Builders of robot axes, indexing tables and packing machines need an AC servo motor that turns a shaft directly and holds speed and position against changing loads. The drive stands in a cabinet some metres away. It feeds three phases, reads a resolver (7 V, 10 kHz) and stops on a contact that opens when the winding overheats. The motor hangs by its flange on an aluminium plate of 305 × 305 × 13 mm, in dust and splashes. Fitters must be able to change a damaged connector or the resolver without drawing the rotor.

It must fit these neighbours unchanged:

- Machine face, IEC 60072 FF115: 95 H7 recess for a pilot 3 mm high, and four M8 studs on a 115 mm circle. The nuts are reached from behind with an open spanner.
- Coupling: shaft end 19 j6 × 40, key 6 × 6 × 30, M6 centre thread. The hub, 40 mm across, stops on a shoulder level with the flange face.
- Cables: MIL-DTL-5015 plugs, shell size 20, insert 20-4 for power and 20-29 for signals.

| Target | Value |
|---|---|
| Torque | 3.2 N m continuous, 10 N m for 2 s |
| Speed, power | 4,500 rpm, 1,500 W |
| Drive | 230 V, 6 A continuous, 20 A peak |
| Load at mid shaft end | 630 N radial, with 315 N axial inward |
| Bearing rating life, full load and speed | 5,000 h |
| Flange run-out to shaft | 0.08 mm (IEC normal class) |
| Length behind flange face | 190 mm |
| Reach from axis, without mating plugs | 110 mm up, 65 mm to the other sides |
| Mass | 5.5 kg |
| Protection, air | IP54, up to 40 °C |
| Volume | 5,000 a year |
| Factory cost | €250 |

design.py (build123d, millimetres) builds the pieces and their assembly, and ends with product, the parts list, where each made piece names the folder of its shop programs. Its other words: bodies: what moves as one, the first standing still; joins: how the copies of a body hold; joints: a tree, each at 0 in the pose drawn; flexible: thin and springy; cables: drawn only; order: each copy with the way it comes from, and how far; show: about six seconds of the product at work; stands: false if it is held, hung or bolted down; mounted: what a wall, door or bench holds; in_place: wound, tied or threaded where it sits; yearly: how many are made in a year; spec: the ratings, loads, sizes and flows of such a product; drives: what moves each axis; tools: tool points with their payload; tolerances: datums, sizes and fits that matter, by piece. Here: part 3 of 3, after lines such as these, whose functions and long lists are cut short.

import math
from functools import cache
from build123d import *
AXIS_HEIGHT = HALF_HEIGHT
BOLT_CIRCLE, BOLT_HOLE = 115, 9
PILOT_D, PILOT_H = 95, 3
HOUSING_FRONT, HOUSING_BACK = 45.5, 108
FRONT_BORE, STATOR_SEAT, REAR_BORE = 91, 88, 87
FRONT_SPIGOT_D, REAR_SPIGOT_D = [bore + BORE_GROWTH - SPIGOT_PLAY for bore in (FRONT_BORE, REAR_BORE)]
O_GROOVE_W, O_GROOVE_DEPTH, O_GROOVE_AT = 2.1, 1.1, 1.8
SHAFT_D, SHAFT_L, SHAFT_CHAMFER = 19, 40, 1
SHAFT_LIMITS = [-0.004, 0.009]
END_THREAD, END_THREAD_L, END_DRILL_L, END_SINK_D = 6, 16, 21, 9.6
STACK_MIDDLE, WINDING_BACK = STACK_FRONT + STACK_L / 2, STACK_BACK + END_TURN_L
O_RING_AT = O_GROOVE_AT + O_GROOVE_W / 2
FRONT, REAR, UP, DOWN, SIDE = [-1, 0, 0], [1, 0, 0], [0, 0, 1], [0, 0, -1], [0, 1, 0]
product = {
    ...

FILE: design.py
    # the spigots hold the shaft square to the flange; the housing's three bores are finished in one pass
    # the pilot enters the driven machine's H7 recess, and the shaft's end its coupling
    "tolerances": {
        "Front shield": {"features": [{"at": [FRONT_SPIGOT_D / 2, 0, HOUSING_FRONT + O_GROOVE_AT / 2], "size": "js6"},
                                      {"at": [PILOT_D / 2, 0, -PILOT_H / 2], "size": "h7", "position": 0.05}]},
        "Shaft": {"features": [{"at": [SHAFT_D / 2, 0, -SHAFT_L / 2], "size": SHAFT_LIMITS}]},
        "Rear housing": {"features": [{"at": [REAR_SPIGOT_D / 2, 0, HOUSING_BACK - O_GROOVE_AT / 2], "size": "js6"}]},
        "Finned housing": {"features": [{"at": [d / 2, 0, z], "size": "H7", "position": 0.03} for d, z in
                                        ((FRONT_BORE, HOUSING_FRONT + O_RING_AT), (STATOR_SEAT, STACK_MIDDLE), (REAR_BORE, HOUSING_BACK - O_RING_AT))]},
    },
    "spec": {"grams": 4700, "volts": 230, "watts": 1500, "ip": 54,
             "mates": [["Front shield-1", f"PCD {BOLT_CIRCLE}"], ["Shaft-1", f"M{END_THREAD}"]],
             "loads": [{"on": "Shaft-1", "newtons": 630, "way": DOWN, "at": [-SHAFT_L / 2, 0, AXIS_HEIGHT]},
                       {"on": "Shaft-1", "newtons": 315, "way": REAR, "at": [-SHAFT_L, 0, AXIS_HEIGHT]}, {"joint": "shaft", "newton_metres": 10}]},
    # in use it hangs by its flange, on four M8 studs; an open spanner reaches their nuts beside the neck
    "stands": False,
    "mounted": ["Front shield-1"],
}
